We need a free-swimming underwater work robot for survey and salvage crews on small boats. Today they charter a ship and a tethered vehicle just to fetch a sensor or a sample. Ours should swim to the spot without a tether, hover there and work with one seven-axis arm, in sea water down to 1000 m. It has to last 12 hours on a charge; reckon with 125 W on average. Our deck chargers and spares are all 48 V, so stay with that.

The arm should handle 2 kg (assume steel) at full stretch, with the load at least 400 mm from the shoulder, and the robot should hold it while hovering. The jaws must open to 60 mm, and each should press with 100 N. Nothing on the arm may catch on a wreck or a net. The operator needs to see ahead in the dark, and to see what the jaws are doing. If the power dies or water gets in, the robot must come up by itself.

With the arm stowed it has to fit our transport rack: 1.8 m long, 450 mm wide, 400 mm high. Keep it under 65 kg for the davit; the launch sling comes with two M8 eye bolts. We expect to build about 20 a year. This is a premium machine, so reliability comes before price. How it's made, and by whom, is up to you.

# The design

## What 1000 m, 12 hours and 2 kg ask for

- Pressure: 1025 × 9.81 × 1000 = 10.1 MPa.
- Energy: 125 W × 12 h = 1.5 kWh.
- Load under water: 2 × 9.81 × (1 − 1025/7850) = 17 N.
- To hover, the robot must weigh what it displaces, so every litre kept dry costs a kilogram of the 65 kg limit.

## Main choices

| Question | Taken | Alternative, and why it loses |
|---|---|---|
| Dry space | 200 mm tube in a flooded body | Whole body as pressure hull: 1 m of 300 mm tube displaces 72 kg, over the mass limit |
| Arm against pressure | Oil-filled, at sea pressure | Dry joints: 10.1 MPa on a 22 mm shaft pushes with 3.8 kN |
| Place of the arm | Port, beside the tube | Centreline: the yaw drive and its plug stand 77 mm above their flange, so the arm hangs 56 mm lower and the height is 404 mm |
| Carrying the load | Upright thruster, 30 N | Ballast pump: 1.7 L against 10.1 MPa in a minute takes 290 W before losses |
| Steering | Four small thrusters | Fins give no force at a standstill |

## Tube sized by the batteries

Two 48 V, 17.5 Ah packs lie under a tray. Their lower corners reach 85 mm from the tube's axis, which sets the 180 mm bore.

The wall is 10 mm of 6061-T6. Hoop stress at the 181 mm O-ring seats is 2 × 10.1 × 100² / (100² − 90.5²) = 112 MPa, before the small screw holes; yield is about 276. Even without help from its ends, the tube buckles only at 2E/(1 − ν²) × (10/190)³ = 23 MPa. By the same sum a 6 mm wall buckles at about 5 MPa, half the sea's pressure, so it would depend on the caps' help.

A plain 28 mm cap, resting on its rim, bends at 1.25 × 10.1 × (95/28)² = 145 MPa in its middle. At the M10 ports and the tray's screws a hole about doubles the stress, to some 270 MPa, hardly under yield; at the anode's screw, in the middle of the wet face, to some 290, just over it. The caps must be calculated with their holes, and thickened if need be, before the empty housing's proof test.

## Flooded body, trim and lifting

Printed ring frames stand round the tube on four 10 mm rods. They carry the skin, and 29 foam blocks fill the gaps. Steel discs move between two frames for trimming. Flanged M8 sockets in two frames take the sling, at about 270 N each when drained and still.

## Six thrusters

A five-bladed stern propeller in a 252 mm duct drives the robot; its rated 2 N m at 750 rpm take 157 W, so an average of 125 W means cruising more slowly. Four 57 mm thrusters, high and low on both sides, give yaw and pitch. The upright one stands in the belly, and its duct runs round the tube to the top. None pushes sideways, so the robot turns instead of sliding across, and must head into a current to hover; how well is to be tested.

## Torque along the arm

From shoulder pitch to load is 451 mm, from the elbow 276, from the wrist 168. The links' share is an estimate at their dry weight.

| Axis | Asked under water | Reducer, average / peak | Motor × 100, before losses |
|---|---|---|---|
| Shoulder pitch | 7.7 + 7.2 = 14.9 N m | 27 / 37 | 36 |
| Elbow; upper-arm roll with the elbow bent | 4.7 + 2.6 = 7.3 | 7.7 / 19 | 11 |
| Wrist pitch; forearm roll with the wrist bent | 2.9 + 0.9 = 3.8 | 5 / 9 | 7 |

Shoulder yaw shares the largest drive; wrist roll shares the smallest. Strain-wave gears give 100:1 in 11 to 12.5 mm of length. A crossed-roller bearing carries each output, and pitch axes have a trunnion in the far cheek. Spring-applied pin brakes lock the motors when power goes.

Each drive is a cartridge, wired on the bench, that slides into its housing; three T-shaped housings hold two drives each. A 44 mm piston under a wave spring keeps the oil 0.24 to 0.4 bar above the sea. It can give 6.5 × 1520 mm² = 9.9 mL and take 3.0 mL; the oil should need 4.9 and 2.7.

## Jaws that hold without power

A lead screw pulls a rod with 600 N. Each jaw gets 300 N at a lever of 22 mm or more: at least 300 × 22 / 53 = 125 N at the tip before friction. The M5 thread locks itself.

## Cables out of harm's way

36 V and CAN run through 3.8 mm tubes in the joint shafts, from one driver board to the next. A slip ring serves the endless wrist roll. Wet cables run inside the body to screw-on plugs in the end caps. The bow looms meet in a blind-mate connector.

## Making 20 a year

| Pieces | Material | Process and what it asks |
|---|---|---|
| Side shells, covers, belly panel | ASA | Vacuum-formed on cheap moulds, edges routed; even 3 mm skin |
| Nose, tail, frames, ducts, propellers | PA12 | Powder-printed; bosses and pylons in one piece, most threads in inserts |
| Pressure tube, end caps | 6061-T6 | Turned, hard anodised; seats cut round |
| Arm housings, forks, hand | 6061-T6 | Milled, some from turned blanks; bores reachable from open sides |
| Output shafts, jaws, gland | 316 | Turned or milled; they meet sea water and wear |
| Tray | 5052-H32 | Laser-cut and bent; 4.5 mm inner bends |
| Buoyancy blocks | Foam, of a grade rated for 1000 m | Routed as straight prisms |

Motors, reducers, bearings, seals, camera modules, sensors, connectors and the upright thruster are bought. Injection moulds would not pay at this number.

## Putting it together and opening it again

1. Proof-test the empty housings.
2. Build the drives on the bench, join the arm from shoulder to jaws, fill it with oil under vacuum and bleed it.
3. Load the tray and close the tube.
4. Add frames, foam, rods and boom, then the arm on its saddle, together with the belly panel.
5. Lay the wet cables, fit the rest of the skin, tail and nose, and trim in a tank.

With the side shells, aft cover and tail off and the belly panel unscrewed, the boom comes away and the stern cap draws out with the tray. A joint's cartridge comes out once its link and cover screws are undone.

## Check against the brief

| Target | Verdict |
|---|---|
| 1000 m | To be tested, as is the life of the zinc anodes; stresses above |
| 12 h at 125 W | To be tested: 48 × 35 = 1.68 kWh gives 13 h new, with little left for cold and ageing; once they take a tenth, the packs must be replaced or enlarged |
| 48 V; seven axes | Axes met; battery, charging and thrusters are 48 V; converters feed the arm with 36 V and the electronics with 12 V. Open: do your chargers end at 13 × 4.2 = 54.6 V and give no more than the 3 A that the charging line is laid out for? |
| 2 kg at 400 mm or more | To be tested: 451 mm under water, but the elbow needs 66% efficiency from its gear in cold oil; if it gives less, this drive needs a stronger motor |
| Hold it while hovering | **Missed at full stretch** |
| Jaws 60 mm, 100 N | Opening met at the tips, 69 mm, but 52 mm at the load's centre, 15 mm further back (if you need 60 mm there, they must turn 41°, not 35°); force to be tested |
| Nothing to catch | **Missed so far**: no cable outside the arm, but the open forks and the jaws could still hook a net; rubber sleeves must close the forks, the elbow's with an end that turns as the forearm rolls, and be tested at full bend; the controller shuts the jaws on the way |
| View ahead and of the jaws | Two cameras and two lamps ahead, a lit camera in the belly; view to be tested |
| Comes up by itself | **Missed with a 2 kg load in the jaws**, else to be tested: a magnet, released by a unit with its own cell, drops 1.4 kg, leaving about 1.4 × 0.87 = 1.2 kg of lift; 1.2 L of leaked water would cancel that, so the largest leak it can outrun must be worked out |
| 1.8 m × 450 × 400 mm | Met: 1606 × 399 × 348 mm |
| Under 65 kg | Met as drawn: 55.1 kg dry, estimated; the changes below and water still draining at the davit are yet to be added |
| Two M8 eye bolts | Threads met; the lift is to be tested. The sockets are 20 mm wide, in 21 mm holes in the skin, so that a standard 20 mm collar tightens on steel; over a 14 mm socket it would rest on the skin |
| 20 a year, premium | Not costed; reliability not shown until the arm has had an endurance run |

The hovering miss comes from weak righting. The centre of buoyancy lies an estimated 19 mm above the centre of mass: 55.1 × 9.81 × 0.019 = 10.3 N m at most. A load held straight out to port, lifted by the upright thruster, heels the hull with 17 × 0.586 = 10.0 N m, before the arm's own weight is counted. No thruster counters roll, so loads must be carried close under the belly. To hold them out sideways, the hull needs more ballast at the bottom and more foam on top; how much, and whether it stays under 65 kg, is still to be worked out. Would full stretch straight down, at 17 × 0.135 = 2.3 N m, be enough for you?

These limits stay open too:
- In air the elbow needs 8.0 N m at full stretch, over its 7.7 average. The controller must bar that on deck, or the elbow needs a larger gear: do you lift so there?
- Locked jaws keep a 2 kg steel load when power fails; at 1.7 kg under water it outweighs the emergency lift. The drop weight must double to 2.8 kg, which gives 2.4 kg of lift and needs more foam; with the load that leaves 2.4 − 1.7 = 0.7 kg, which 0.7 L of leaked water would cancel. Where the larger weight and the foam find room is still to be worked out.
- The jaws open at an angle, so large round objects can slip out forwards. One could fall on the crew at the davit, so the crew tie it on or net it before the lift, with a net that comes with the robot; the jaw faces also need hollows, of a depth to be tested.
- Joint travel is limited by the controller, not by hard stops. A fault could tear cables or drive the arm into the hull, so six joints need stops.
- The thrusters are cooled by the sea and must not run on deck, where a propeller could cut a hand. A sea-water switch in the bow cap lets their six drivers run only while it is wet. How soon it opens as the hull drains is to be tested, so the crew first press the kill switch, on the port side of the bow and away from the propellers, and only then touch the rest of the robot.

The model that follows doesn't yet have the sleeves, the hollows in the jaws, the larger drop weight with its foam, the net, the hard stops, or a stronger righting. The first five hold up its release; the righting waits for your answer.

design.py (build123d, millimetres) builds the pieces and their assembly, and ends with product, the parts list, where each made piece names the folder of its shop programs. Part 1 of 5:

FILE: design.py
"""Free-swimming work robot for 1000 m, with a seven-axis arm under the port side of its belly."""
import functools
import math
from bisect import bisect
from collections import defaultdict, namedtuple
from itertools import accumulate

from build123d import *


# ---------------------------------------------------------------- fairing
# x runs aft from the nose, y to starboard, z up from the line through cameras and stern.
KEEL = 152  # that line above the lowest point of the arm
# x, half width, bottom, top, fullness above and below, widest line
HULL = [(-4, 38, -36, 39, 2.1, 2.1, 2), (0, 67, -44, 47, 2.1, 2.1, 2), (8, 93, -53, 56, 2.1, 2.1, 2), (20, 113, -61, 66, 2.1, 2.1, 3),
        (45, 133, -73, 83, 2.1, 2.1, 3), (90, 147, -88, 105, 2.1, 2.1, 5), (160, 155, -105, 128, 2.1, 2.05, 7), (260, 160, -120, 149, 2.15, 2, 10),
        (400, 165, -129, 165, 2.15, 2.1, 12), (560, 167, -128, 172, 2.15, 2.25, 14), (720, 163, -121, 171, 2.15, 2.3, 14), (880, 153, -111, 163, 2.15, 2.3, 14),
        (1040, 134, -98, 146, 2.15, 2.25, 14), (1180, 111, -81, 121, 2.1, 2.15, 11), (1300, 86, -62, 94, 2.1, 2.1, 8), (1380, 64, -48, 70, 2.05, 2.05, 5),
        (1436, 41, -39, 43, 2, 2, 2)]
NOSE, MIDDLE, TAIL = (0, 7), (4, 14), (11, 17)  # the rows that each part of the skin is lofted through
SKIN, BOND, SEAM = 3, 0.1, 1  # skin thickness, room for sealant under it, panel gap
NOSE_SEAM, FORE_SEAM, COVER_SEAM, TAIL_SEAM, TAIL_END = 93, 275, 538, 1048, 1428
FORE_SILL, AFT_SILL, BELLY_SILL, BELLY_SEAM, TAIL_SPLIT = 65, 48, -42, 250, 6
PANEL_CORNER = 20
# Side views of the openings in the side shells: x, z, corner radius
TOP_OPENING = [(FORE_SEAM, 200, 0), (FORE_SEAM, 92, 60), (290, FORE_SILL, PANEL_CORNER), (COVER_SEAM, FORE_SILL, 9), (550, AFT_SILL, 12),
               (920, AFT_SILL, 60), (1030, 92, 40), (1060, 116, 0), (1060, 200, 0)]
FORE_PANEL = [(FORE_SEAM, 200, 0), (FORE_SEAM, 92, 60), (290, FORE_SILL, PANEL_CORNER), (COVER_SEAM, FORE_SILL, 14), (COVER_SEAM, 200, 0)]
BELLY_OPENING = [(BELLY_SEAM, -200, 0), (BELLY_SEAM, -82, 30), (284, BELLY_SILL, 30), (945, BELLY_SILL, 30), (985, -62, 40), (1060, -66, 0), (1060, -200, 0)]
STRIP_FROM, STRIP_TO, STRIP_Z, STRIP_WIDTH, STRIP_END = 278, 952, 3, 10, 13
HATCH_AT, HATCH_SIZE, HATCH_CORNER = (179, 3), (82, 56), 23
KILL_AT, KILL_HOLE, CHARGE_AT = (204, -15), 7, (168, 3)  # the kill switch's button stands 4 proud of a hole in the hatch
POCKET_FLOOR = -118  # of the service pocket behind the hatch
TRANSDUCER, MODEM_X, SONAR_AT = 27, 216, (142, -66)
CAMERA_PITCH, CAMERA_FLAT, BEZEL_SIZE, BEZEL_FACE, BEZEL_SEAT, BEZEL_SCREW = 70, 25.5, (140, 64), 2, 15, 24
LAMP_AT, LAMP_TOE, LAMP_MOUTH = (19, 95), 15, 36
NOSE_WALL = 26  # the solid front of the nose cap
FIN_ROOT, FIN_TIP = (1160, 1288, 18, 137), (1202, 1280, 9, 196)  # leading edge, trailing edge, thickness, height
FIN_SLOPE = 4
FIN_SCREWS, FIN_LEAD = (1196, 1252), 1224
PLINTH_SEAM, FIN_SEAM, GROOVE = ((1226, 119), (1248, 137)), (1240, 12), 0.8  # its ends, x and z; x and height; width and depth of a shallow seam
RIDGE = [(1372, 65, 6), (TAIL_END + 1, 49.5, 22)]  # along the split at the tail's end: x, half width, half height
# The plinth swells out of the tail's back: x, height above the skin, half width of its foot
PLINTH = [(1020, 0, 80), (1064, 0, 80), (1105, 6, 74), (1150, 19, 68), (1220, 29, 62), (1288, 38, 55), (1330, 21, 48), (1372, 4, 42), (1400, 0, 38), (1440, 0, 30)]
# Flush screws in the skin: x, z on both flanks, or x, y on top and underneath
FORE_SCREWS, SIDE_SCREWS, BELLY_SCREWS = [(296, 78), (307, 72), (524, 75)], [(580, -35), (996, 57)], [(290, -58), (580, -49)]
HATCH_SCREWS, TAIL_SCREWS, SPLIT_SCREWS = [(204, 21)], [(1057, 18)], [(1146, 12)]
CROWN_SCREWS, KEEL_SCREWS = [(546, 30), (829, 30), (1036, 0)], [(829, 50), (829, -50), (1036, 45), (1036, -45)]
NOSE_SCREW, NOSE_RECESS = (81, 0), (17, 9, 0.6)  # the top screw lies in a recess: length, width, depth
CHIN_SCREWS, OVER_TAIL_SCREWS, UNDER_TAIL_SCREWS = [(104, 20), (104, 55)], [(1057, 0), (1394, 0)], [(1057, 40), (1057, -40), (1394, 14), (1394, -14)]
STRIP_SEAT, STRIP_SCREW_SUNK = 5.5, 0.6  # depths under the skin of a strip cap's foot and of its screw's head

# ---------------------------------------------------------------- pressure hull and frame
TUBE_D, TUBE_WALL, TUBE_FROM, TUBE_LENGTH, TUBE_Z = 200, 10, 285, 700, 45
CAP_FLANGE, CAP_SPIGOT, CAP_PLATE, CAP_SEAT = 14, 24, 28, 181  # the seat is H8/f7
CAP_RINGS, CAP_CORD, CAP_GROOVE = (7, 17), 3.5, (4.4, 175.6)
CAP_SCREWS, CAP_CIRCLE, PORTS, PORT_CIRCLE = 6, 190.5, 10, 128
INNER_PORTS, CLOCK_SCREWS = [(-20, 36), (20, 36)], (188, (30, 150))  # two screws hold the bow cap to the front frame: circle, angles
HULL_FRONT, HULL_BACK = TUBE_FROM - CAP_FLANGE, TUBE_FROM + TUBE_LENGTH + CAP_FLANGE
BOW_RING, FRONT_FRAME, MID_FRAME, SADDLE_FRAME, TAIL_FRAME = (74, 116), (262, 314), (519, 551), (824, 838), (980, 1066)
WEB, RIM, BOSS = 8, 3.5, 9
RAIL_D, RAILS = 10, [(118, 40), (-118, 40), (42, -60), (-42, -60)]
CABLE_WAYS = [(118, -8, 26), (-118, -8, 26), (78, -62, 26)]
# Buoyancy blocks: the stretch of hull whose section they fit, thickness, the part of that section they fill (y from, to, z from, to), gap to the skin
Foam = namedtuple("Foam", "start end thick window gap", defaults=[1.5])
FOAMS = {"Side foam": Foam(314, 824, 68, (53, 150, 15, 200)), "Fore foam": Foam(314, 450, 68, (53, 155, -66, 200)), "Flank foam": Foam(450, 688, 68, (53, 157, -26, 200)),
         "Aft foam 1": Foam(838, 906, 68, (53, 143, -26, 200)), "Aft foam 2": Foam(906, 980, 73, (53, 127, -200, 200)), "Keel foam": Foam(390, 518, 64, (-52, 52, -200, 0)),
         "Crown foam": Foam(450, 816, 60, (-52, 52, 100, 200)), "Nose foam": Foam(80, 112, 32, (-200, 200, -200, 200), 11),
         "Bow foam": Foam(BOW_RING[1], 188, 72, (-200, 200, -200, 200)), "Chin foam": Foam(188, 252, 64, (-200, 68, -200, -42)),
         "Tail foam 1": Foam(1068, 1112, 44, (-114, 114, -200, 200)),
         "Tail foam 2": Foam(1112, 1180, 68, (-102, 102, -200, 200)), "Tail foam 3": Foam(1180, 1248, 68, (-88, 88, -200, 200)),
         "Tail foam 4": Foam(1248, 1316, 68, (-73, 73, -200, 200)),
         "Tail foam 5": Foam(1316, 1366, 50, (-60, 60, -200, 200))}
FOAM_CORNER, BOW_FOAM_WAYS, CROWN_FOAMS = 11, 10, (456, 570, 630, 690, 750)
TRIM_DISC, TRIM_AT, FORE_TRIM, AFT_TRIM = (50, 12), (110, -35), (2, 65), (1, 40)  # a stack: discs on each side of its web, length of its bolt
ANODE, SADDLE_ANODE, COLLAR_ANODE, BOOM_ANODE = (40, 8), (243, -100), (18, 14), 1376
RAIL_COLLAR, SADDLE_POCKET = (18, 8), (6, 4, 5)  # the pocket's reach from the web, its wall, and how far it runs below the saddle
LIFT_POINTS, LIFT_SOCKET, LIFT_BOSS = (552, 831), (20, 28, 19, 2.5), 34  # either side of the centre of mass, for M8 eye bolts; body, flange, length, flange's thickness
HAND_WINDOWS = (1009, 1051, 70, (0, 60, 120, 180))  # in the tail frame's rim, to reach the stern cap's plugs: from, to, width, angles
STERN_RING = (1386, 1402)
SPIDER, BOOM_CIRCLE = (1054, 1066), 48
TRAY_SIZE, TRAY_SHEET, TRAY_BEND, TRAY_LIP, TRAY_TAB, TRAY_SCREW = (640, 160), 3, 4.5, 18, (80, 28), (25, 18)
TRAY_BACK = HULL_BACK - CAP_PLATE
TRAY_NECK, GUIDE_THICK = 14, 8
GUIDE_FRONT = TRAY_BACK - TRAY_SIZE[0] - GUIDE_THICK
BATTERY, BATTERIES, BATTERY_SCREW = (270, 124, 56), (-176, -456), (45, 57)  # places run from the back of the tray
BATTERY_GAP, BATTERY_LEAD, UNIT_LUG = 3, (0, -57), 2
BATTERY_WAYS, STERN_WAYS = [(x + BATTERY_LEAD[0], BATTERY_LEAD[1]) for x in BATTERIES], [(-26, y) for y in (-37.6, 0, 37.6)]
POWER_BOARD, POWER_AT, POWER_HOLES, POWER_LIFT = (120, 100), -200, (55, 45), 5
# Sockets on the power board
SOCKETS = {"battery": (-50, -26), "coil": (-50, -10), "signals": (-50, 4), "Network switch": (-50, 18), "Fan": (-50, 32),
           **{f"thruster {k + 1}": (48, 16 * k - 32) for k in range(5)}, "arm": (29, -43), "antenna": (17, -8), "depth": (17, 8), "release": (17, 24), "leak": (29, 44),
           "port lamp": (-36, -44), "charger": (-20, -43), "kill switch": (-4, -43), "Main controller": (12, -44),
           "starboard lamp": (-36, 44), "modem": (-20, 44), "strips": (-4, 45), "Image computer": (12, 45)}
CABLE_BEND, BUS_CORE, MOTOR_CORE, HALL_LEAD = 3.1, 1.1, 0.7, 1  # bend radius in diameters; single cores and the five-core lead in the arm
# Bought units on the tray: length, width, height, places
UNITS = {"Thruster driver": (64, 26, 14, [(-82, y) for y in (-56, -28, 0, 28, 56)] + [(-300, 60.5)]), "Contactor": (56, 40, 44, [(-300, -30)]),
         "Network switch": (56, 46, 16, [(-300, 24)]), "Main controller": (86, 56, 18, [(-400, -24)]), "Fan": (30, 40, 42, [(-400, 30)]),
         "Image computer": (96, 84, 36, [(-505, 0)]), "Inertial unit": (46, 36, 22, [(-577, 0)]), "Leak sensor": (24, 12, 5, [(-26, -18.8), (-613, -18.8)]),
         "Radio unit": (56, 40, 18, [(-588, 46)]), "Rescue unit": (56, 40, 22, [(-588, -46)]), "Fuse holder": (44, 14, 14, [(-300, -62), (-355, -62)])}
LEAK_PROBE = (5, 86)  # reaches from the tray to 4 above the bottom of the tube
RACK_PLATE, RACK_CONTACTS, RACK_PLUG = (76, 26, 3), (-6, 8), 14  # the bow looms' blind-mate connector: its plates; its contacts, from the tube's axis; the plug's height
DOPPLER_AT, DOPPLER_SIZE = (352, 22, -98), (66, 26)
DROP_AT, MAGNET_SIZE, WEIGHT_SIZE, WEIGHT_RECESS = (888, 16, -68), (40, 17), (90, 31), 12
BELLY_CAMERA_AT, BELLY_CAMERA, BELLY_CAMERA_SCREWS = (770, 40, -78), (44, 34), [(-14, 0), (14, 0)]

# ---------------------------------------------------------------- thrusters
STERN_Z, DUCT_FROM, DUCT_LENGTH, DUCT_D, DUCT_BORE, STRUTS = 2, 1488, 112, 278, 252, 6
DUCT_RECESS = (1528, 1562, [(12, 39, 2.5), (23, 39, 7)])  # from, to; for each level its angles to port of the top, and its depth
STRUT_PITCH = 9  # the struts swirl the water against the propeller, which takes up part of its torque
STERN_BASE, BASE_D, BASE_LENGTH, STERN_POST, POST_END = 1470, 66, 56, 22, 100
STERN_STATOR, STERN_BELL = (50, 62, 96), (63, 58, 110)  # diameter, from, to, along the base
STERN_SHAFT, STERN_PIN, STERN_BLADES, STERN_PITCH, STERN_HUB = 12, 106, 5, 130, 74
POD_D, POD_BORE, POD_JOINT, POD_LENGTH, POD_VANES, POD_BLADES, POD_PITCH = 57, 49, 40, 88, 8, 3, 48
POD_PAD, POD_SCREWS, POD_LEAD = 29, (65, 82), 73.5
UPPER_POD, LOWER_POD = (990, 171, 58, -14), (1020, 135, -77, 56)  # x, y, z of the inlet; angle of the pylon above the level
# A pylon's sections, from the pod to the root: distance, leading edge, trailing edge, thickness. The lower one blends into the tail
UPPER_PYLON, LOWER_PYLON = [(0, 60, 92, 14), (30, 60, 130, 24)], [(0, 40, 94, 14), (12, 36, 119, 19), (24, 33, 144, 30), (34, 30, 165, 44), (46, 30, 180, 66)]
# The sixth thruster lifts and lowers the robot. It stands in the belly, and its duct runs round the tube to the top, on the starboard side
HEAVE_AT, HEAVE_D, HEAVE_BORE, HEAVE_HIGH, HEAVE_CIRCLE, HEAVE_BLADES, HEAVE_PITCH = (638, 38, -82), 86, 66, 26, 77, 5, 70
HEAVE_DUCT, HEAVE_FLOOR, HEAVE_INLET = 96, 7, (62, 118)  # its length; its floor's thickness; the opening in the aft cover, y from and to

# ---------------------------------------------------------------- arm
SHOULDER = (714, -97, -119)
BRIDGE = 43  # yaw flange above the shoulder pitch axis
ELBOW, ELBOW_ROOM, ELBOW_CHEEK = 99, 38, 55  # from the upper-arm flange; room behind the axis; reach of the cheeks
WRIST, WRIST_ROOT = 37, 10  # from the forearm flange
ARM_D, ARM_HIGH, ARM_BORE, COLLAR, WRIST_COLLAR = 64, 56, 36, (64, -16, 19), (59, 58)
FORK, SHOULDER_FORK, CHEEK, SHOULDER_CHEEK, PLAY = 23.5, 29, 4.5, 9, 0.5  # half gaps of the forks; drive cheeks
BLOCK_FRONT, BLOCK_BACK, BLOCK_ROOM, BORE_LEVEL, CHEEK_BACK, BLOCK_ROUND = 38, -55, 34.5, 38.8, -34, 56
SIDE_PLATE = [(30, 15, 2), (-23, 15, 2), (-23, -6, 6), (-6, -21, 6), (56, -21, 2)]
SIDE_PLATE_SCREWS, SIDE_PLATE_THICK = [(26, 10), (-18, 10)], 3
STUB, BUSH, CHANNEL, COVER_THICK = (10, 4), 12, (5, 2.4), 1.5
# One drive in three sizes. Each is a cartridge that is built and wired on the bench. The last two sizes say how much longer its gear and its motor are than the heights below
Drive = namedtuple("Drive", "ring case screw screws screw_circle race_in race_out stator air_gap lead flange_screw flange_circle dowel dowels dowel_circle "
                            "cup cup_screw cup_circle cup_pin pin_circle more_gear more_motor")
DRIVES = {11: Drive(ring=40, case=46, screw=2, screws=4, screw_circle=35.6, race_in=20, race_out=31, stator=30, air_gap=17, lead=11.5, flange_screw=3, flange_circle=15,
                    dowel=2, dowels=2, dowel_circle=17, cup=28.4, cup_screw=2.5, cup_circle=10.4, cup_pin=(2, 4), pin_circle=16, more_gear=0, more_motor=0),
          14: Drive(ring=50, case=56, screw=2.5, screws=4, screw_circle=45.4, race_in=30, race_out=41, stator=38, air_gap=24, lead=15.5, flange_screw=4, flange_circle=22,
                    dowel=3, dowels=2, dowel_circle=25, cup=35.6, cup_screw=3, cup_circle=14, cup_pin=(3, 6), pin_circle=24, more_gear=0, more_motor=0),
          17: Drive(ring=60, case=66, screw=2.5, screws=8, screw_circle=55.5, race_in=40, race_out=51, stator=48, air_gap=30, lead=17, flange_screw=4, flange_circle=22,
                    dowel=3, dowels=4, dowel_circle=26, cup=43, cup_screw=3, cup_circle=32, cup_pin=(3, 6), pin_circle=34, more_gear=1.5, more_motor=4)}
COVER_SCREW, NOSE_D, FLANGE_DOWEL = 30, 32, (6, 4)  # length; largest nose of an output shaft; a dowel's length and depth in the shaft
DOWEL_PLAY, DOWEL_POSITION, DOWEL_SOCKET = 0.04, 0.02, 2.6  # of a dowel's free end; the zone that each dowel hole's axis lies in; depth of the free end's hole
SLEEVE_WALL, END_WINDING, LEAD_HOLE, HALL_ANGLE, BRAKE_TEETH = 0.8, 2, 3.4, 135, 8
RATIO, CUP_PIN_PLAY = 100, 0.06  # the pins' play in the flexspline
RING_PIN, OIL_HOLE, BULK_CAPACITOR = (14, 6, 0.1), 2, (4.4, 7.5, 4.1)  # a ring pin's length, its depth in the housing and its play in the cartridge
# Heights in every drive, from the face of the link that it turns
PILOT, COVER_FACE, SEAL_Z, FLANGE_Z, MOUTH, RACE_Z, GEAR_Z, CUP_Z, WAVE_Z = 1, -0.5, -1.3, -3.5, -3.6, -4.3, -9.3, -11, -15.3
SHIELD_Z, SLEEVE_Z, LEDGE, BOSS_Z, STATOR_Z, BRAKE_Z = -20.3, -21.8, -22.8, -23.3, -32, -32.3
HUB_Z, PLATE_Z, SEAT_Z, RING_Z, BOARD_Z, FLOOR = -35.3, -37, -38.5, -39.6, -41.8, -44.5
JOURNAL, ROTOR_SEAT, ROTOR_BORE, SMALL_RACE, SMALL_WIDTH, CABLE_TUBE, PILOT_FLAT = 8, 9.2, 5.5, 12, 2.5, (5, 3.8), 0.6
RACE_SEAT = SMALL_RACE - 0.01  # N7
WAVE_FLAT = JOURNAL / 2 - 0.4
BOARD_D, BOARD_HOLE, BOARD_SCREW, SPACER, HALL_PLUG = 25, 6.5, 9.8, 2.3, 8.3
# T-housings: size across, size along, half gap of the fork, radius of the barrel
Tee = namedtuple("Tee", "pitch roll gap barrel")
SHOULDER_TEE, ELBOW_TEE, WRIST_TEE = Tee(17, 14, SHOULDER_FORK, 33), Tee(14, 11, FORK, 28), Tee(11, 11, FORK, 26)
TEE_WALL, BYPASS, SLIP_RING_SUNK = 1.5, (-5.5, 4), 1.3  # between a T-housing's two bores; place and size of the way past the slip ring
ELBOW_BLEEDS = (33, (10, 45))  # two bleed screws in the forearm: from the elbow, degrees to port of the top
YAW_EARS, YAW_SCREWS, YAW_SEAT, YAW_SPIGOT, YAW_TOP = (104, 8), (43, 14), -34, 57, -60
YAW_STEP, YAW_DOME, YAW_CHAMBER, YAW_BLEED = -46.5, (44, -52.5), 38, 14  # the top narrows beside the pressure tube
BOND_SCREW = (26, 36.8)  # in the front of the shoulder block
COLLAR_RECESSES = [(46, -12, 6, 24.8), (45, -4, 3, 27.5), (49, -4, 3, 27.5)]  # in the small wrist collar: x, z, diameter, floor
SADDLE_THICK, SADDLE_SIDES, SADDLE_SCREWS = 8, (-136, -64), (-124, -76)
BAY_CEILING, BAY_WELL, BAY_SPLIT = -71, 88, 535
BAY = [(264, -56, 12), (264, -92, 12), (360, -106, 60), (420, -150, 20), (SHOULDER[0], -150, 0), (SHOULDER[0], -56, 0)]
COMPENSATOR_BORE, COMPENSATOR_D, COMPENSATOR_CAP, COMPENSATOR_LENGTH, PISTON_AT, PISTON_LENGTH, PISTON_TRAVEL = 44, 48, 54, 21, 9, 10, (-6.5, 2)
WRIST_DROOP, HAND_ROLL = 4, -16  # the stowed pose
HAND_SIZE, HAND_BARREL, HAND_FRONT, HAND_FLOOR = (62, 32), 38, 50, 5
HAND_SLOT, HAND_BLEED = (13, 23.5, 20, 5, 1.5), 8.2  # in the top of each block: x, y, length, width, depth
JAW_MOTOR, JAW_SCREW, JAW_LEAD, GLAND_CIRCLE = (28, 11.3, 31.3), (5, 51.5), 0.8, 32.8
THRUST_RACE, THRUST_Z = (12, 21, 5), 33.4  # the grip's pull goes from the lead screw's collar through this bearing into the gland
ROD_D, ROD_BACK, ROD_PIN, ROD_LENGTH = 10, 33.5, 23.5, 27.5
JAW_PIVOT, JAW_LENGTH, JAW_HIGH, JAW_HUB, JAW_LEVER, JAW_OPEN, JAW_DRAWN = (64, 22), 53, 20, 9, 7, 35.4, 11
JAW_OUTLINE = [(0, JAW_HUB, 0), (13, 8, 6), (45, -10.5, 30), (JAW_LENGTH, -13, 1), (JAW_LENGTH, -22, 0), (29, -22, 0), (21, -12, 6), (10, -JAW_HUB, 10), (0, -JAW_HUB, 0)]
JAW_TAPER, JAW_TIP = 16, 12  # where it begins to thin; height at the tip
JAW_TEETH = (33, 38, 43, 48)
JAW_PIN, JAW_BUSH = 5, 7

# ---------------------------------------------------------------- standard sizes
PITCH = {2: 0.4, 2.5: 0.45, 3: 0.5, 4: 0.7, 5: 0.8, 6: 1, 8: 1.25, 10: 1.5}
CLEAR = {2: 2.2, 2.5: 2.7, 3: 3.4, 4: 4.5, 5: 5.5, 6: 6.6}
CAP_HEAD = {2: (3.8, 1.5), 2.5: (4.5, 2), 3: (5.5, 2.5), 4: (7, 3), 5: (8.5, 4), 6: (10, 5)}  # ISO 4762: head, key
SUNK_HEAD = 2.24  # ISO 10642, times the thread
LEAD_IN = 0.3


# ================================================================ modelling helpers
def section(x, y0, y1, z0, z1, n, mid, swell=(0, 1), count=12):
    """The outline across X at x: y0 to y1 wide at height mid, z0 to z1 high; n says how full it is above and below. swell: height and half width of a hump on top."""
    y, half, edges = (y0 + y1) / 2, (y1 - y0) / 2, []
    for high, power in zip((z1 - mid, z0 - mid), n):
        turns = [k * math.pi / 400 for k in range(401)]
        rise = [abs(math.sin(t)) ** (2 / power) if 0 < k < 400 else 0 for k, t in enumerate(turns)]
        fine = [Vector(x, y + half * math.copysign(abs(math.cos(t)) ** (2 / power), math.cos(t)), mid + high * r) for t, r in zip(turns, rise)]
        if high > 0:
            fine = [p + Vector(0, 0, swell[0] * max(0, 1 - abs((p.Y - y) / swell[1]) ** 1.8) ** 5) for p in fine]
        run = [0, *accumulate((b - a).length for a, b in zip(fine, fine[1:]))]
        spots = [(bisect(run, s := run[-1] * k / count) - 1, s) for k in range(1, count)]
        points = [fine[0], *(fine[i] + (fine[i + 1] - fine[i]) * ((s - run[i]) / (run[i + 1] - run[i])) for i, s in spots), fine[-1]]
        ways = [Vector(0, 0, way * high).normalized() * (run[-1] / count) for way in (1, -1)]
        edges.append(Edge.make_spline(points, ways, parameters=list(range(count + 1)), scale=False))
    return Wire(edges)


def even(rows, count=24):
    """Rows at even steps, on curves that pass through the given ones and never overshoot them."""
    steps = [math.hypot(b[0] - a[0], max(abs(v - u) for u, v in zip(a[1:4], b[1:4]))) for a, b in zip(rows, rows[1:])]
    rates = [[(v - u) / h for u, v in zip(a, b)] for a, b, h in zip(rows, rows[1:], steps)]
    slopes = [rates[0], *([2 * p * q / (p + q) if p * q > 0 else 0 for p, q in zip(a, b)] for a, b in zip(rates, rates[1:])), rates[-1]]
    out = []
    for i in range(count):
        s, k = i * sum(steps) / (count - 1), 0
        while k < len(steps) - 1 and s > steps[k]:
            s, k = s - steps[k], k + 1
        t, h = s / steps[k], steps[k]
        out.append([(1 + 2 * t) * (1 - t) ** 2 * a + t * (1 - t) ** 2 * h * p + t * t * (3 - 2 * t) * b + t * t * (t - 1) * h * q
                    for a, b, p, q in zip(rows[k], rows[k + 1], slopes[k], slopes[k + 1])])
    return out


@functools.cache
def skin(part, wall=0.0):
    """The smooth body of the hull, or what lies inside a wall of that thickness."""
    rows, wires = even(HULL[part[0]:part[1]]), []
    for k, (x, half, bottom, top, above, below, mid) in enumerate(rows):
        a, b = rows[max(k - 1, 0)], rows[min(k + 1, len(rows) - 1)]
        side, under, over = (wall * math.hypot(1, (b[i] - a[i]) / (b[0] - a[0])) for i in (1, 2, 3))
        if not wall or x > NOSE_WALL / 3:
            wires.append(section(x, side - half, half - side, bottom + under, top - over, (above, below), mid))
    return Solid.make_loft(wires)


@functools.cache
def swollen_tail():
    """The tail's body with the plinth of the fin."""
    hump, wires = even(PLINTH, 200), []
    for x, half, bottom, top, above, below, mid in even(HULL[TAIL[0]:TAIL[1]], 48):
        k = min(max(bisect([row[0] for row in hump], x), 1), len(hump) - 1)
        share = max(0, (x - hump[k - 1][0]) / (hump[k][0] - hump[k - 1][0]))
        wires.append(section(x, -half, half, bottom, top, (above, below), mid, [a + (b - a) * share for a, b in zip(hump[k - 1][1:], hump[k][1:])], 32))
    return Solid.make_loft(wires)


def span(x, y=(-300, 300), z=(-300, 300)):
    """A block between the given limits."""
    return Solid.make_box(x[1] - x[0], y[1] - y[0], z[1] - z[0], Plane((x[0], y[0], z[0])))


@functools.cache
def on_skin(x, across, side, part=MIDDLE):
    """The plane that touches the skin, facing out. side: "port" or "starboard" (across is z), "top" or "under" (across is y)."""
    way = Vector({"port": (0, -1, 0), "starboard": (0, 1, 0), "top": (0, 0, 1), "under": (0, 0, -1)}[side])
    start = Vector(x, 0, across) if way.Y else Vector(x, across, 0)
    point, normal = max(skin(part).find_intersection_points(Axis(start, way)), key=lambda hit: hit[0].dot(way))
    normal = normal if normal.dot(way) > 0 else -normal
    return Plane(point, x_dir=Vector(1, 0, 0) - normal * normal.X, z_dir=normal)


def on_flanks(places, part=MIDDLE, sides=("port", "starboard")):
    return [on_skin(x, z, side, part) for x, z in places for side in sides]


def corners(profile):
    """A half section as (diameter, height) points; a third number chamfers that corner."""
    out = []
    for k, (d, z, *size) in enumerate(profile):
        for other in (profile[k - 1], profile[(k + 1) % len(profile)]) if size else ():
            step = Vector((other[0] - d) / 2, other[1] - z).normalized() * size[0]
            out.append((round(d + 2 * step.X, 4), round(z + step.Y, 4)))
        if not size:
            out.append((d, z))
    return out


def spun(profile, on=Plane.XY):
    """The body that a half section sweeps about the normal of a plane."""
    half = Face(Wire.make_polygon([on.from_local_coords((d / 2, 0, z)) for d, z in corners(profile)]))
    return Solid.revolve(half, 360, Axis(on.origin, on.z_dir))


def turn(profile, on=Plane.XY, mode=Mode.ADD):
    """Revolves a half section into the part that is being built."""
    add(spun(profile, on), mode=mode)


def ring(bore, outside, z0, z1, edge=0):
    """Half section of a ring or disc."""
    ease = (edge,) if edge else ()
    inner = ease if bore else ()
    return [(bore, z0, *inner), (outside, z0, *ease), (outside, z1, *ease), (bore, z1, *inner)]


def outline(points, grow=0.0):
    """A face from (x, y, corner radius) points."""
    with BuildSketch() as sketch:
        Polygon(*[p[:2] for p in points], align=None)
        for x, y, radius in points:
            if radius:
                fillet(sketch.vertices().sort_by_distance((x, y, 0))[0], radius)
        if grow:
            offset(amount=grow, kind=Kind.INTERSECTION)
    return sketch.sketch


def prism(sketch, on, low, high):
    """A sketch laid on a plane and drawn out between two heights above it."""
    return Solid.extrude(on.offset(low) * sketch.face(), on.z_dir * (high - low))


def across(sketch, y0=-250, y1=250):
    """A side view (x, z) drawn out from y0 to y1."""
    return prism(sketch, Plane.XZ, -y1, -y0)


def circle_of(count, diameter, first=0.0):
    turns = [math.radians(first + 360 * k / count) for k in range(count)]
    return [(diameter / 2 * math.cos(t), diameter / 2 * math.sin(t)) for t in turns]


def quartet(x, y):
    return [(x, y), (-x, y), (-x, -y), (x, -y)]


# A hole starts at a point of a plane and runs against the plane's normal.
Drilling = namedtuple("Drilling", "at along d depth thread pitch thread_depth sink reamed flat")


def hole(on, x, y, z, d, depth, sink=0.0, reamed=False, flat=False):
    return Drilling(on.from_local_coords((x, y, z)), -on.z_dir, d, depth, 0, 0, 0, sink, reamed, flat)


def tapped(on, x, y, z, size, thread_depth, depth=None, pitch=None, flat=False):
    pitch = pitch or PITCH[size]
    return Drilling(on.from_local_coords((x, y, z)), -on.z_dir, round(size - pitch, 2), depth or thread_depth + 1.6 * pitch, size, pitch, thread_depth, 0, False, flat)


def sunk(on, x, y, z, size, depth):
    return hole(on, x, y, z, CLEAR[size], depth, sink=SUNK_HEAD * size)


def drill(holes, lofted=False):
    """Takes holes out of the part that is being built; in a lofted face they are spline bodies too."""
    for h in holes:
        profile = [(0, 0), (0, -h.depth), (h.d, -h.depth)]
        mouth = h.thread or h.d
        if h.thread:
            profile += [(h.d, -h.thread_depth), (h.thread, -h.thread_depth)]
        if h.sink:
            profile += [(mouth, (mouth - h.sink) / 2), (h.sink, 0), (h.sink, 1), (0, 1)]
            profile.remove((0, 0))
        else:
            profile += [(mouth, 0)]
        bore = spun(profile, Plane(h.at, z_dir=-h.along))
        add(bore.transform_geometry(Matrix()) if lofted else bore, mode=Mode.SUBTRACT)


def insert_seat(on, x=0.0, y=0.0, z=0.0, size=3, depth=7):
    """Hole for a heat-set insert."""
    return hole(on, x, y, z, size + 1, depth, flat=True)


def foil(lead, trail, thick, on=Plane.XY):
    """A symmetric foil section along the x of a plane, with a blunt trailing edge."""
    chord = trail - lead
    side = [(lead + chord * s, thick / 2 * t) for s, t in ((0.04, 0.48), (0.15, 0.85), (0.35, 1), (0.7, 0.7))] + [(trail, max(0.6, thick / 12))]
    points = [on.from_local_coords(p) for p in (*side[::-1], (lead, 0), *((x, -y) for x, y in side))]
    return Wire([Edge.make_spline(points), Edge.make_line(points[-1], points[0])])


def along_x(x=0.0, y=0.0, z=0.0):
    """A plane that faces +x; its own x and y are y and z."""
    return Plane((x, y, z), x_dir=(0, 1, 0), z_dir=(1, 0, 0))


def against_x(x=0.0, y=0.0, z=0.0):
    """A plane that faces -x; its own x is y."""
    return Plane((x, y, z), x_dir=(0, 1, 0), z_dir=(-1, 0, 0))


def along_y(x=0.0, y=0.0, z=0.0):
    """A plane that faces +y; its own x is x."""
    return Plane((x, y, z), x_dir=(1, 0, 0), z_dir=(0, 1, 0))


def against_y(x=0.0, y=0.0, z=0.0):
    """A plane that faces -y; its own x and y are x and z."""
    return Plane((x, y, z), x_dir=(1, 0, 0), z_dir=(0, -1, 0))


def downward(x=0.0, y=0.0, z=0.0):
    return Plane((x, y, z), x_dir=(1, 0, 0), z_dir=(0, 0, -1))


def make_turned(profile, holes=()):
    """Any piece that is a body of revolution with holes."""
    with BuildPart() as piece:
        turn(profile)
        drill(holes)
    return piece.part


# ================================================================ fairing
def flush_holes(planes):
    return [hole(p, 0, 0, 0.4, CLEAR[3], SKIN + 2, sink=SUNK_HEAD * 3 + 0.8) for p in planes]


def skin_screws():
    """Where each skin panel is screwed to what lies under it."""
    return {"Fore cover": on_flanks(FORE_SCREWS),
            "Aft cover": [on_skin(*p, "top") for p in CROWN_SCREWS],
            "Belly panel": on_flanks(BELLY_SCREWS) + [on_skin(*p, "under") for p in KEEL_SCREWS],
            "Port shell": on_flanks(SIDE_SCREWS, sides=["port"]) + [on_skin(x, -y, "under") for x, y in CHIN_SCREWS],
            "Starboard shell": on_flanks(SIDE_SCREWS, sides=["starboard"]) + [on_skin(x, y, "under") for x, y in CHIN_SCREWS],
            "Nose cap": [on_skin(*NOSE_SCREW, side, NOSE) for side in ("top", "under")],
            "Hatch": on_flanks(HATCH_SCREWS, sides=["port"]),
            "Upper tail": on_flanks(TAIL_SCREWS + SPLIT_SCREWS, TAIL) + [on_skin(*p, "top", TAIL) for p in OVER_TAIL_SCREWS],
            "Lower tail": [on_skin(*p, "under", TAIL) for p in UNDER_TAIL_SCREWS]}


def screws_between(x0, x1):
    return [p for planes in skin_screws().values() for p in planes if x0 < p.origin.X < x1]


def skin_seats(planes):
    return [insert_seat(p, z=-SKIN + 0.5, depth=7.5) for p in planes]


@functools.cache
def middle_skin():
    return (skin(MIDDLE) - skin(MIDDLE, SKIN)).solid()


def hatch_outline(grow=0.0):
    with BuildSketch() as sketch:
        with Locations(HATCH_AT):
            RectangleRounded(HATCH_SIZE[0] + 2 * grow, HATCH_SIZE[1] + 2 * grow, HATCH_CORNER + grow)
    return sketch.sketch


def strip_outline(grow=0.0):
    with BuildSketch() as sketch:
        with Locations(((STRIP_FROM + STRIP_TO) / 2, STRIP_Z)):
            SlotOverall(STRIP_TO - STRIP_FROM + 2 * grow, STRIP_WIDTH + 2 * grow)
    return sketch.sketch


def side_shell_holes(side):
    sonar = [hole(on_skin(*SONAR_AT, "port"), 0, 0, 1, TRANSDUCER, 8, flat=True)] if side < 0 else []
    return flush_holes(skin_screws()["Port shell" if side < 0 else "Starboard shell"]) + sonar


def modem_hole():
    return hole(Plane.XY, MODEM_X, 0, 150, TRANSDUCER, 30, flat=True)


def make_side_shell(side):
    """Half of the bow and one flank; side is -1 for port. The halves meet in a hairline along the bow"""
    with BuildPart() as shell:
        add(middle_skin())
        add(span((NOSE_SEAM + SEAM / 2, TAIL_SEAM - SEAM / 2), sorted((side * 2 * BOND, side * 300))), mode=Mode.INTERSECT)
        for opening in (outline(TOP_OPENING), outline(BELLY_OPENING), strip_outline()):
            add(across(opening), mode=Mode.SUBTRACT)
        if side < 0:
            add(across(hatch_outline()), mode=Mode.SUBTRACT)
        drill([modem_hole()])
        drill(side_shell_holes(side), lofted=True)
    return shell.part


def fore_cover_outline():
    return outline(FORE_PANEL, -SEAM)


def aft_cover_outline():
    return outline([(COVER_SEAM - 1, 200, 0), (COVER_SEAM - 1, FORE_SILL + 1.4, 0), *TOP_OPENING[4:]], -SEAM)


def belly_outline():
    return outline(BELLY_OPENING, -SEAM)


def make_cover(name, side_view):
    with BuildPart() as cover:
        add(middle_skin())
        add(across(side_view) & span((0, TAIL_SEAM - SEAM / 2)), mode=Mode.INTERSECT)
        drill(flush_holes(skin_screws()[name]), lofted=True)
    return cover.part


def heave_inlet():
    with BuildSketch() as plan:
        with Locations((HEAVE_AT[0], sum(HEAVE_INLET) / 2)):
            RectangleRounded(HEAVE_DUCT - 4 * SKIN, HEAVE_INLET[1] - HEAVE_INLET[0], 12)
    return plan.sketch


def lift_planes():
    return [Plane(on_skin(x, 0, "top").origin - Z * 0.4) for x in LIFT_POINTS]


def lift_holes():
    return [hole(p, 0, 0, 2, LIFT_SOCKET[0] + 1, 8, flat=True) for p in lift_planes()]


def make_aft_cover():
    with BuildPart() as cover:
        add(make_cover("Aft cover", aft_cover_outline()))
        add(prism(heave_inlet(), Plane.XY, 60, 200), mode=Mode.SUBTRACT)
        drill(lift_holes(), lofted=True)
    return cover.part


def bay_outline(grow=0.0):
    """Plan of the recess that the arm lies in: a trough, and a well for the shoulder to turn in."""
    with BuildSketch() as plan:
        add(outline(BAY))
        with Locations(SHOULDER[:2]):
            Circle(BAY_WELL)
        if grow:
            offset(amount=grow, kind=Kind.INTERSECTION)
    return plan.sketch


def belly_ports():
    """Openings for the Doppler log, the heave thruster, the belly camera and the drop weight: x, y, diameter."""
    return [(*DOPPLER_AT[:2], DOPPLER_SIZE[0] + 4), (*HEAVE_AT[:2], HEAVE_D), (*BELLY_CAMERA_AT[:2], BELLY_CAMERA[0] + 4), (*DROP_AT[:2], WEIGHT_SIZE[0] + 4)]


def make_belly_panel():
    with BuildPart() as panel:
        add(make_cover("Belly panel", belly_outline()))
        add(prism(bay_outline(), Plane.XY, -200, BAY_CEILING), mode=Mode.SUBTRACT)
        for x, y, d in belly_ports():
            turn(ring(0, d, -200, -80), Plane((x, y, 0)), Mode.SUBTRACT)
    return panel.part


def make_bay_liner(x0, x1):
    """Lines the recess, so that the water doesn't stream through the fairing."""
    with BuildPart() as liner:
        add(prism(bay_outline(SKIN), Plane.XY, -200, BAY_CEILING + SKIN) & span((x0, x1)))
        add(skin(MIDDLE, SKIN + BOND), mode=Mode.INTERSECT)
        add(prism(bay_outline(), Plane.XY, -210, BAY_CEILING), mode=Mode.SUBTRACT)
        add(prism(ear_outline(1), Plane((*SHOULDER[:2], 0)), -100, 0), mode=Mode.SUBTRACT)
        add(span((SHOULDER[0] - 54, SHOULDER[0] + 54), (-200, SHOULDER[1] - 8)), mode=Mode.SUBTRACT)
    return liner.part


def make_hatch():
    with BuildPart() as hatch:
        add(middle_skin())
        add(across(hatch_outline(-SEAM), y1=0), mode=Mode.INTERSECT)
        drill(flush_holes(skin_screws()["Hatch"]) + [hole(against_y(y=-170), *KILL_AT, 0, KILL_HOLE, 40)], lofted=True)
    return hatch.part


def make_service_pocket():
    """Holds the kill switch and the charging socket behind the hatch"""
    with BuildPart() as pocket:
        add(across(hatch_outline(6), y1=POCKET_FLOOR + 4))
        add(skin(MIDDLE, SKIN + BOND), mode=Mode.INTERSECT)
        with BuildSketch(against_y(y=POCKET_FLOOR)):
            with Locations(CHARGE_AT):
                RectangleRounded(46, 42, 16)
            with Locations(KILL_AT):
                Circle(9.5)
        extrude(amount=60, mode=Mode.SUBTRACT)
        drill([hole(against_y(y=POCKET_FLOOR), x, z, 0, 10.3, 5) for x, z in (KILL_AT, CHARGE_AT)])
        drill(skin_seats(skin_screws()["Hatch"]), lofted=True)
    return pocket.part


def make_light_strip(side, x0=STRIP_FROM + STRIP_END, x1=STRIP_TO - STRIP_END):
    """A length of what fills the slot in the flank."""
    with BuildPart() as strip:
        add(across(strip_outline(-0.05), *sorted((0, side * 250))) & span((x0, x1)))
        add(skin(MIDDLE, 0.4), mode=Mode.INTERSECT)
        add(skin(MIDDLE, SKIN + 3), mode=Mode.SUBTRACT)
    return strip.part


def strip_screw(front, side):
    """The level plane of the screw in a strip's end cap."""
    port = on_skin(STRIP_FROM + STRIP_END / 2 if front else STRIP_TO - STRIP_END / 2, STRIP_Z, "port")
    normal = Vector(port.z_dir.X, -side * port.z_dir.Y, 0).normalized()
    return Plane((port.origin.X, -side * port.origin.Y, STRIP_Z), x_dir=Vector(1, 0, 0) - normal * normal.X, z_dir=normal)


def make_strip_cap(front):
    """The dark end of a light strip: bonded into the shell, it takes the screw that holds the shell to a frame."""
    screw, start = strip_screw(front, -1), STRIP_FROM if front else STRIP_TO - STRIP_END
    with BuildPart() as cap:
        add(make_light_strip(-1, start, start + STRIP_END))
        add(screw * span((-20, 20), (-20, 20), (-20, -STRIP_SEAT)), mode=Mode.SUBTRACT)
        drill([sunk(screw, 0, 0, -STRIP_SCREW_SUNK, 3, STRIP_SEAT)], lofted=True)
    return cap.part


def strip_seats(front):
    """Adds to a frame the two tongues that the strips' end caps are screwed to."""
    for side in (-1, 1):
        screw = strip_screw(front, side)
        add(screw * span((-17, 5) if front else (-5, 48), (-12, 12), (-14, -STRIP_SEAT)))
        drill([insert_seat(screw, z=-STRIP_SEAT)])


def lamp_plane(side):
    toe = math.radians(LAMP_TOE)
    return Plane((LAMP_AT[0], side * LAMP_AT[1], 1), x_dir=(0, 0, 1), z_dir=(-math.cos(toe), side * math.sin(toe), 0))


def nose_screws():
    top, under = skin_screws()["Nose cap"]
    return [top.offset(-NOSE_RECESS[2]), under]


def camera_flat(play=0.0):
    """What a flat takes off a camera housing's flange; it keeps the camera upright"""
    return span((-30, 30), (CAMERA_FLAT + play, 30), (-4, 1))


def make_nose_cap():
    with BuildPart() as cap:
        add(skin(NOSE) & span((-10, NOSE_SEAM - SEAM / 2)))
        with BuildPart(mode=Mode.SUBTRACT):
            add(skin(NOSE, SKIN) & span((NOSE_WALL, 200)))
            for side in (-1, 1):
                turn(ring(0, 56, 0, 48), along_x(y=side * CAMERA_PITCH / 2, z=1), Mode.SUBTRACT)
                turn(ring(0, 38, -22, 20), lamp_plane(side), Mode.SUBTRACT)
        with BuildSketch(along_x(BEZEL_SEAT, 0, 1)):
            SlotOverall(BEZEL_SIZE[0] + 1, BEZEL_SIZE[1] + 1)
        extrude(amount=-30, mode=Mode.SUBTRACT)
        for side in (-1, 1):
            seat = spun([(0, 0.5), (54.4, 0.5), (54.4, -3), (50.4, -3), (50.4, -45), (0, -45)]) - camera_flat(0.1)
            add(camera_plane(side) * seat, mode=Mode.SUBTRACT)
            turn([(0, 30), (LAMP_MOUTH + 8, 30), (LAMP_MOUTH - 3, -3), (26.4, -3), (26.4, -30), (0, -30)], lamp_plane(side), Mode.SUBTRACT)
        drill([insert_seat(against_x(BEZEL_SEAT, 0, 1), 0, s * BEZEL_SCREW) for s in (-1, 1)])
        with BuildSketch(nose_screws()[0]):
            SlotOverall(*NOSE_RECESS[:2])
        extrude(amount=4, mode=Mode.SUBTRACT)
        drill(flush_holes(nose_screws()), lofted=True)
        drill([hole(on_skin(60, 0, "under", NOSE), 0, 0, 2, 6, 8)], lofted=True)  # drain
    return cap.part


def bezel_holes():
    return [sunk(Plane.XY, 0, s * BEZEL_SCREW, BEZEL_SEAT - BEZEL_FACE, 3, BEZEL_SEAT - BEZEL_FACE) for s in (-1, 1)]


def bezel_eye():
    thick = BEZEL_SEAT - BEZEL_FACE
    return [(0, 0), (51, 0), (51, 4), (57, 4), (57, thick - 1), (59, thick), (0, thick)]


def make_bezel():
    with BuildPart() as bezel:
        with BuildSketch():
            SlotOverall(*BEZEL_SIZE)
        extrude(amount=BEZEL_SEAT - BEZEL_FACE)
        for side in (-1, 1):
            turn(bezel_eye(), Plane((side * CAMERA_PITCH / 2, 0, 0)), Mode.SUBTRACT)
        drill(bezel_holes())
    return bezel.part


def pod_plane(pod, side):
    """Inlet of a small thruster: z runs aft, x along the pylon to the hull."""
    x, y, z, angle = pod
    return Plane((x, side * y, z), x_dir=(0, -side * math.cos(math.radians(angle)), math.sin(math.radians(angle))), z_dir=(1, 0, 0))


def pad_plane(pod, side):
    """The face between a small thruster and its pylon, looking into the pylon; x runs aft from the inlet."""
    inlet = pod_plane(pod, side)
    return Plane(inlet.origin + inlet.x_dir * POD_PAD, x_dir=(1, 0, 0), z_dir=inlet.x_dir)


def fin_plane():
    return Plane((FIN_LEAD, 0, FIN_ROOT[3])).rotated((0, FIN_SLOPE, 0))


def ridge_section(x, half, high):
    side = [(half - 0.75 * high, -high), (half, 0), (half - 0.75 * high, high)]
    return Wire.make_polygon([(x, s * y, TAIL_SPLIT + s * z) for s in (1, -1) for y, z in side])

def make_tail(upper):
    """Half of the tail cone with two pylons; the upper one has the plinth, the lower one the tongue of the joint."""
    pod, pylon = (UPPER_POD, UPPER_PYLON) if upper else (LOWER_POD, LOWER_PYLON)
    pads = [pad_plane(pod, side) for side in (-1, 1)]
    heights = (TAIL_SPLIT + SEAM / 2, 300) if upper else (-300, TAIL_SPLIT - SEAM / 2)
    with BuildPart() as tail:
        add(swollen_tail() - fin_plane() * span((-110, 110), (-40, 40), (0, 30)) if upper else skin(TAIL))
        if upper:
            (x0, z0), (x1, z1) = PLINTH_SEAM
            strip = across(outline([(x0, z0, 0), (x1, z1, 0), (x1 + 1.5 * GROOVE, z1, 0), (x0 + 1.5 * GROOVE, z0, 0)]), -60, 60)
            add(strip - Pos(0, 0, -1.5 * GROOVE) * swollen_tail(), mode=Mode.SUBTRACT)
        for pad in pads:
            add(Solid.make_loft([foil(*size, pad.offset(reach)) for reach, *size in pylon]))
        add(Solid.make_loft([ridge_section(*row) for row in RIDGE], ruled=True))
        add(skin(TAIL, SKIN), mode=Mode.SUBTRACT)
        add(span((TAIL_SEAM + SEAM / 2, TAIL_END), z=heights), mode=Mode.INTERSECT)
        for pad in pads:
            seat = pad.offset(8)
            drill([h for x in POD_SCREWS for h in (hole(seat, x, 0, 0, CLEAR[3], 9), hole(seat, x, 0, 40, 6.2, 40))] + [hole(seat, POD_LEAD, 0, 40, 5, 49)], lofted=True)
        if upper:
            fin = fin_plane()
            drill([h for x in FIN_SCREWS for h in (hole(fin, x - FIN_LEAD, 0, 1, CLEAR[4], 12), hole(fin, x - FIN_LEAD, 0, -10, 8, 40))] + [hole(fin, 0, 0, 1, 7, 50)], lofted=True)
        else:
            with BuildPart():
                add(skin(TAIL, SKIN + BOND) & span((TAIL_FRAME[1] + 12, STERN_RING[0] - 2), z=(TAIL_SPLIT - 8, TAIL_SPLIT + 12)))
                add(skin(TAIL, SKIN - 1) & span((TAIL_FRAME[1] + 13, STERN_RING[0] - 3), z=(TAIL_SPLIT - 10, TAIL_SPLIT - 2)))
                add(skin(TAIL, SKIN + 5), mode=Mode.SUBTRACT)
            drill(skin_seats(on_flanks(SPLIT_SCREWS, TAIL)) + [hole(on_skin(1100, 0, "under", TAIL), 0, 0, 2, 10, 8)], lofted=True)
        drill(flush_holes(skin_screws()["Upper tail" if upper else "Lower tail"]), lofted=True)
    return tail.part


def make_fin():
    """Radome over the antennas; its origin is the lead's hole in the plinth."""
    tip = Plane((0, 0, FIN_TIP[3] - FIN_ROOT[3])).rotated((0, -FIN_SLOPE, 0))
    with BuildPart() as fin:
        add(Solid.make_loft([foil(FIN_ROOT[0] - FIN_LEAD, FIN_ROOT[1] - FIN_LEAD, FIN_ROOT[2]), foil(FIN_TIP[0] - FIN_LEAD - 4, FIN_TIP[1] - FIN_LEAD - 4, FIN_TIP[2], tip.offset(-2)),
                             foil(FIN_TIP[0] - FIN_LEAD - 1, FIN_TIP[1] - FIN_LEAD - 6, FIN_TIP[2] - 4, tip)], ruled=True))
        x, high = FIN_SEAM[0] - FIN_LEAD, FIN_SEAM[1]
        for side in (-1, 1):
            add(span((x, x + GROOVE), sorted((side * (FIN_ROOT[2] / 2 - 2.5 * GROOVE), side * 20)), (0, high)), mode=Mode.SUBTRACT)
        add(span((-14, 14), (-2.6, 2.6), (0, 44)), mode=Mode.SUBTRACT)
        drill([insert_seat(downward(), x - FIN_LEAD, size=4, depth=11) for x in FIN_SCREWS])
    return fin.part


# ================================================================ frame
def frame_body(length, web, lip=False, solid=()):
    """A ring frame: a rim under the skin, a hoop round the tube, a web between them, bosses for the skin's screws."""
    screws = screws_between(length[0], length[1])
    with BuildPart() as frame:
        add(skin(MIDDLE, SKIN + BOND) & span(length))
        with BuildPart(mode=Mode.SUBTRACT):
            add(skin(MIDDLE, SKIN + RIM) & span((length[0] - 1, length[1] + 1)))
            add(span(web), mode=Mode.SUBTRACT)
            turn(ring(0, TUBE_D + 2 * RIM, max(length[0] - 2, HULL_FRONT - 1), min(length[1] + 2, HULL_BACK + 1)), along_x(z=TUBE_Z), Mode.SUBTRACT)
            drill([hole(screw, 0, 0, 0, BOSS, 12) for screw in screws], lofted=True)
            for block in solid:
                add(block, mode=Mode.SUBTRACT)
        turn(ring(0, TUBE_D + 0.3, HULL_FRONT, HULL_BACK), along_x(z=TUBE_Z), Mode.SUBTRACT)
        if lip:
            turn(ring(0, TUBE_D - 24, web[0] - 1, web[1] + 1), along_x(z=TUBE_Z), Mode.SUBTRACT)
        back = along_x(web[1])
        drill([hole(back, y, z, 0, CLEAR[6] if lip else RAIL_D + 0.3, web[1] - web[0]) for y, z in RAILS])
        drill([hole(back, y, z, 0, d, web[1] - web[0]) for y, z, d in CABLE_WAYS])
        drill(skin_seats(screws), lofted=True)
        for side in (-1, 1):
            add(span((STRIP_FROM - 1, STRIP_TO + 1), z=(STRIP_Z - 6, STRIP_Z + 6), y=sorted((0, side * 250))) - skin(MIDDLE, SKIN + RIM + 1.5), mode=Mode.SUBTRACT)
    return frame.part


def bay_room():
    return prism(bay_outline(SKIN + 1), Plane.XY, -200, BAY_CEILING + SKIN + 0.5)


def doppler_screws():
    return [(DOPPLER_AT[0] + x, DOPPLER_AT[1] + y) for x, y in quartet(18, 18)]


def clock_places():
    """On the bow cap's face."""
    return [circle_of(1, CLOCK_SCREWS[0], angle)[0] for angle in CLOCK_SCREWS[1]]


def make_front_frame():
    x, y, z = DOPPLER_AT
    with BuildPart() as frame:
        add(frame_body(FRONT_FRAME, (FRONT_FRAME[0], HULL_FRONT), lip=True))
        add(span((HULL_FRONT - 1, x + 26), (y - 26, y + 26), (z, z + 6)))
        with BuildSketch(against_y(y=y + 3)):
            Polygon((HULL_FRONT - 1, z + 5), (x - 10, z + 5), (HULL_FRONT - 1, z + 36), align=None)
        extrude(amount=6)
        drill([hole(Plane.XY, *p, z + 6, CLEAR[4], 6) for p in doppler_screws()] + [hole(Plane.XY, x, y, z + 6, 14, 6)])
        drill([hole(against_x(FRONT_FRAME[0], 0, TUBE_Z), *p, 0, CLEAR[5], HULL_FRONT - FRONT_FRAME[0]) for p in clock_places()])
        add(bay_room(), mode=Mode.SUBTRACT)
        strip_seats(front=True)
    return frame.part


def saddle_level():
    return SHOULDER[2] + BRIDGE - YAW_SEAT


def web_holes(x):
    """For the saddle's screws and the bolt of the trim discs."""
    return [hole(along_x(x), y, saddle_level() + SADDLE_THICK / 2, 0, CLEAR[5], WEB) for y in SADDLE_SCREWS] + [hole(along_x(x), *TRIM_AT, 0, CLEAR[6], WEB)]


def saddle_pocket(x0, x1):
    """The saddle is pushed up into this pocket on a web, which lines up its screws."""
    (y0, y1), (_, wall, below) = SADDLE_SIDES, SADDLE_POCKET
    top, low = saddle_level() + SADDLE_THICK, saddle_level() - below
    with BuildPart() as pocket:
        add(span((x0, x1), (y0 - wall, y1 + wall), (low, top + wall)))
        mouth = [(y0 - 2, low), (y1 + 2, low), (y1 + 0.1, low + below - 1), (y1 + 0.1, top), (y0 - 0.1, top), (y0 - 0.1, low + below - 1)]
        add(prism(outline([(y, z, 0) for y, z in mouth]), along_x(), x0, x1), mode=Mode.SUBTRACT)
        turn(ring(0, TUBE_D + 0.3, x0, x1), along_x(z=TUBE_Z), Mode.SUBTRACT)
    return pocket.part


def lift_boss(on):
    """Adds the boss of a lifting socket, which is put in from the hoop's bore."""
    body, collar, length, thick = LIFT_SOCKET
    add(spun(ring(0, LIFT_BOSS, -30, -SKIN - 1), on) - spun(ring(0, TUBE_D + 0.3, HULL_FRONT, HULL_BACK), along_x(z=TUBE_Z)))
    drill([hole(on, 0, 0, 0, body + 0.1, length), hole(on, 0, 0, thick - length, collar + 0.3, 20)], lofted=True)


def lift_socket_profile():
    body, collar, length, thick = LIFT_SOCKET
    return [(0, 0), (body, 0, 0.5), (body, thick - length), (collar, thick - length), (collar, -length, LEAD_IN), (0, -length)]


def lift_socket_holes():
    return [tapped(Plane.XY, 0, 0, 0, 8, LIFT_SOCKET[2] + 3, LIFT_SOCKET[2] + 5)]


def make_mid_frame():
    x = SIDE_SCREWS[0][0]
    with BuildPart() as frame:
        add(frame_body(MID_FRAME, (MID_FRAME[1] - WEB, MID_FRAME[1])))
        with BuildPart():
            add(skin(MIDDLE, SKIN + BOND + 0.02) & span((MID_FRAME[1] - 1, x + 7), z=(BELLY_SILL - 14, BELLY_SILL + 14)))
            add(span((MID_FRAME[1] - 2, x + 8), (SADDLE_SIDES[0] - 2, -SADDLE_SIDES[0] + 2)), mode=Mode.SUBTRACT)
        drill(skin_seats(screws_between(MID_FRAME[1], x + 7)), lofted=True)
        drill(web_holes(MID_FRAME[1]))
        add(saddle_pocket(MID_FRAME[1], MID_FRAME[1] + SADDLE_POCKET[0]))
        lift_boss(lift_planes()[0])
        add(bay_room(), mode=Mode.SUBTRACT)
    return frame.part


def make_saddle_frame():
    x, y, z = DROP_AT
    with BuildPart() as frame:
        add(frame_body(SADDLE_FRAME, (SADDLE_FRAME[0], SADDLE_FRAME[0] + WEB)))
        add(span((SADDLE_FRAME[0] + 1, x + 22), (y - 32, y + 16), (z, z + 7)))
        drill([sunk(Plane.XY, x, y, z + 7, 6, 7)] + web_holes(SADDLE_FRAME[0] + WEB))
        x, y, z = BELLY_CAMERA_AT
        add(span((x - 22, SADDLE_FRAME[0] + 1), (y - 20, y + 20), (z, z + 7)))
        drill([hole(Plane(BELLY_CAMERA_AT), *p, 7, CLEAR[4], 7) for p in BELLY_CAMERA_SCREWS])
        add(saddle_pocket(SADDLE_FRAME[0] - SADDLE_POCKET[0], SADDLE_FRAME[0]))
        lift_boss(lift_planes()[1])
    return frame.part


def boom_rods():
    return [(y, STERN_Z + z) for y, z in circle_of(4, BOOM_CIRCLE, 45)]


def make_tail_frame():
    with BuildSketch() as spider:
        with Locations((0, STERN_Z)):
            Circle(38)
            for angle in (0, 60, 120):
                Rectangle(320, 12, rotation=angle + 30)
    with BuildPart() as frame:
        add(frame_body(TAIL_FRAME, (HULL_BACK, HULL_BACK + WEB), lip=True, solid=[prism(spider.sketch, along_x(), *SPIDER)]))
        back = along_x(SPIDER[1])
        drill([hole(back, y, z, 0, CLEAR[6], 12) for y, z in boom_rods()] + [hole(back, 0, STERN_Z, 0, 22, 12)])
        drill([hole(back, y, z, 0, 10.6, SPIDER[1] - HULL_BACK - WEB) for y, z in RAILS[:2]], lofted=True)
        drill([hole(pad_plane(UPPER_POD, side), POD_LEAD, 0, 36, 9, 26) for side in (-1, 1)], lofted=True)
        x0, x1, width, angles = HAND_WINDOWS
        for angle in angles:
            with BuildSketch(Plane(((x0 + x1) / 2, 0, STERN_Z), x_dir=(1, 0, 0), z_dir=(0, *circle_of(1, 2, angle)[0]))):
                RectangleRounded(x1 - x0, width, 8)
            extrude(amount=200, mode=Mode.SUBTRACT)
        strip_seats(front=False)
    return frame.part


def boom_holes(on, depth, play):
    """For the four rods and the stern motor's cable."""
    return [hole(on, y, z, 0, RAIL_D + play, depth, flat=True) for y, z in boom_rods()] + [hole(on, 0, STERN_Z, 0, 16, depth, flat=True)]


def make_stern_ring():
    """Props the boom in the end of the tail cone, and ties the cone's halves together."""
    with BuildPart() as frame:
        add(skin(TAIL, SKIN + BOND) & span(STERN_RING))
        drill(boom_holes(along_x(STERN_RING[1]), STERN_RING[1] - STERN_RING[0], 0.3))
        drill(skin_seats(screws_between(*STERN_RING)), lofted=True)
    return frame.part


def make_bow_ring():
    screws = screws_between(*BOW_RING)
    with BuildPart() as frame:
        add(skin(MIDDLE, SKIN + BOND) & span(BOW_RING))
        for screw in skin_screws()["Nose cap"]:
            add(skin(NOSE, SKIN + BOND) & spun(ring(0, BOSS - 1, -6, 0), screw).transform_geometry(Matrix()))
        with BuildPart(mode=Mode.SUBTRACT):
            add(skin(MIDDLE, SKIN + RIM + 1) & span((BOW_RING[0] - 1, BOW_RING[1] - 4)))
            drill([hole(screw, 0, 0, 0, BOSS, 12) for screw in screws], lofted=True)
        with BuildSketch(along_x(BOW_RING[1], 0, BOW_FOAM_WAYS)):
            Circle(62)
        extrude(amount=-5, mode=Mode.SUBTRACT)
        drill(skin_seats(screws), lofted=True)
        drill([hole(along_x(BOW_RING[1]), s * 126, 8, 0, 14, 4) for s in (-1, 1)])
    return frame.part


def rod_holes(length):
    return [tapped(Plane.XY, 0, 0, length, 6, 14), tapped(downward(), 0, 0, 0, 6, 14)]


def make_rod(length):
    return make_turned(ring(0, RAIL_D, 0, length), rod_holes(length))


def make_collar(d, length):
    """Stands about z = 0, with its set screw underneath."""
    return make_turned(ring(RAIL_D + 0.02, d, -length / 2, length / 2, 0.5), [hole(against_y(y=-d / 2), 0, 0, 0, 4, d / 2)])
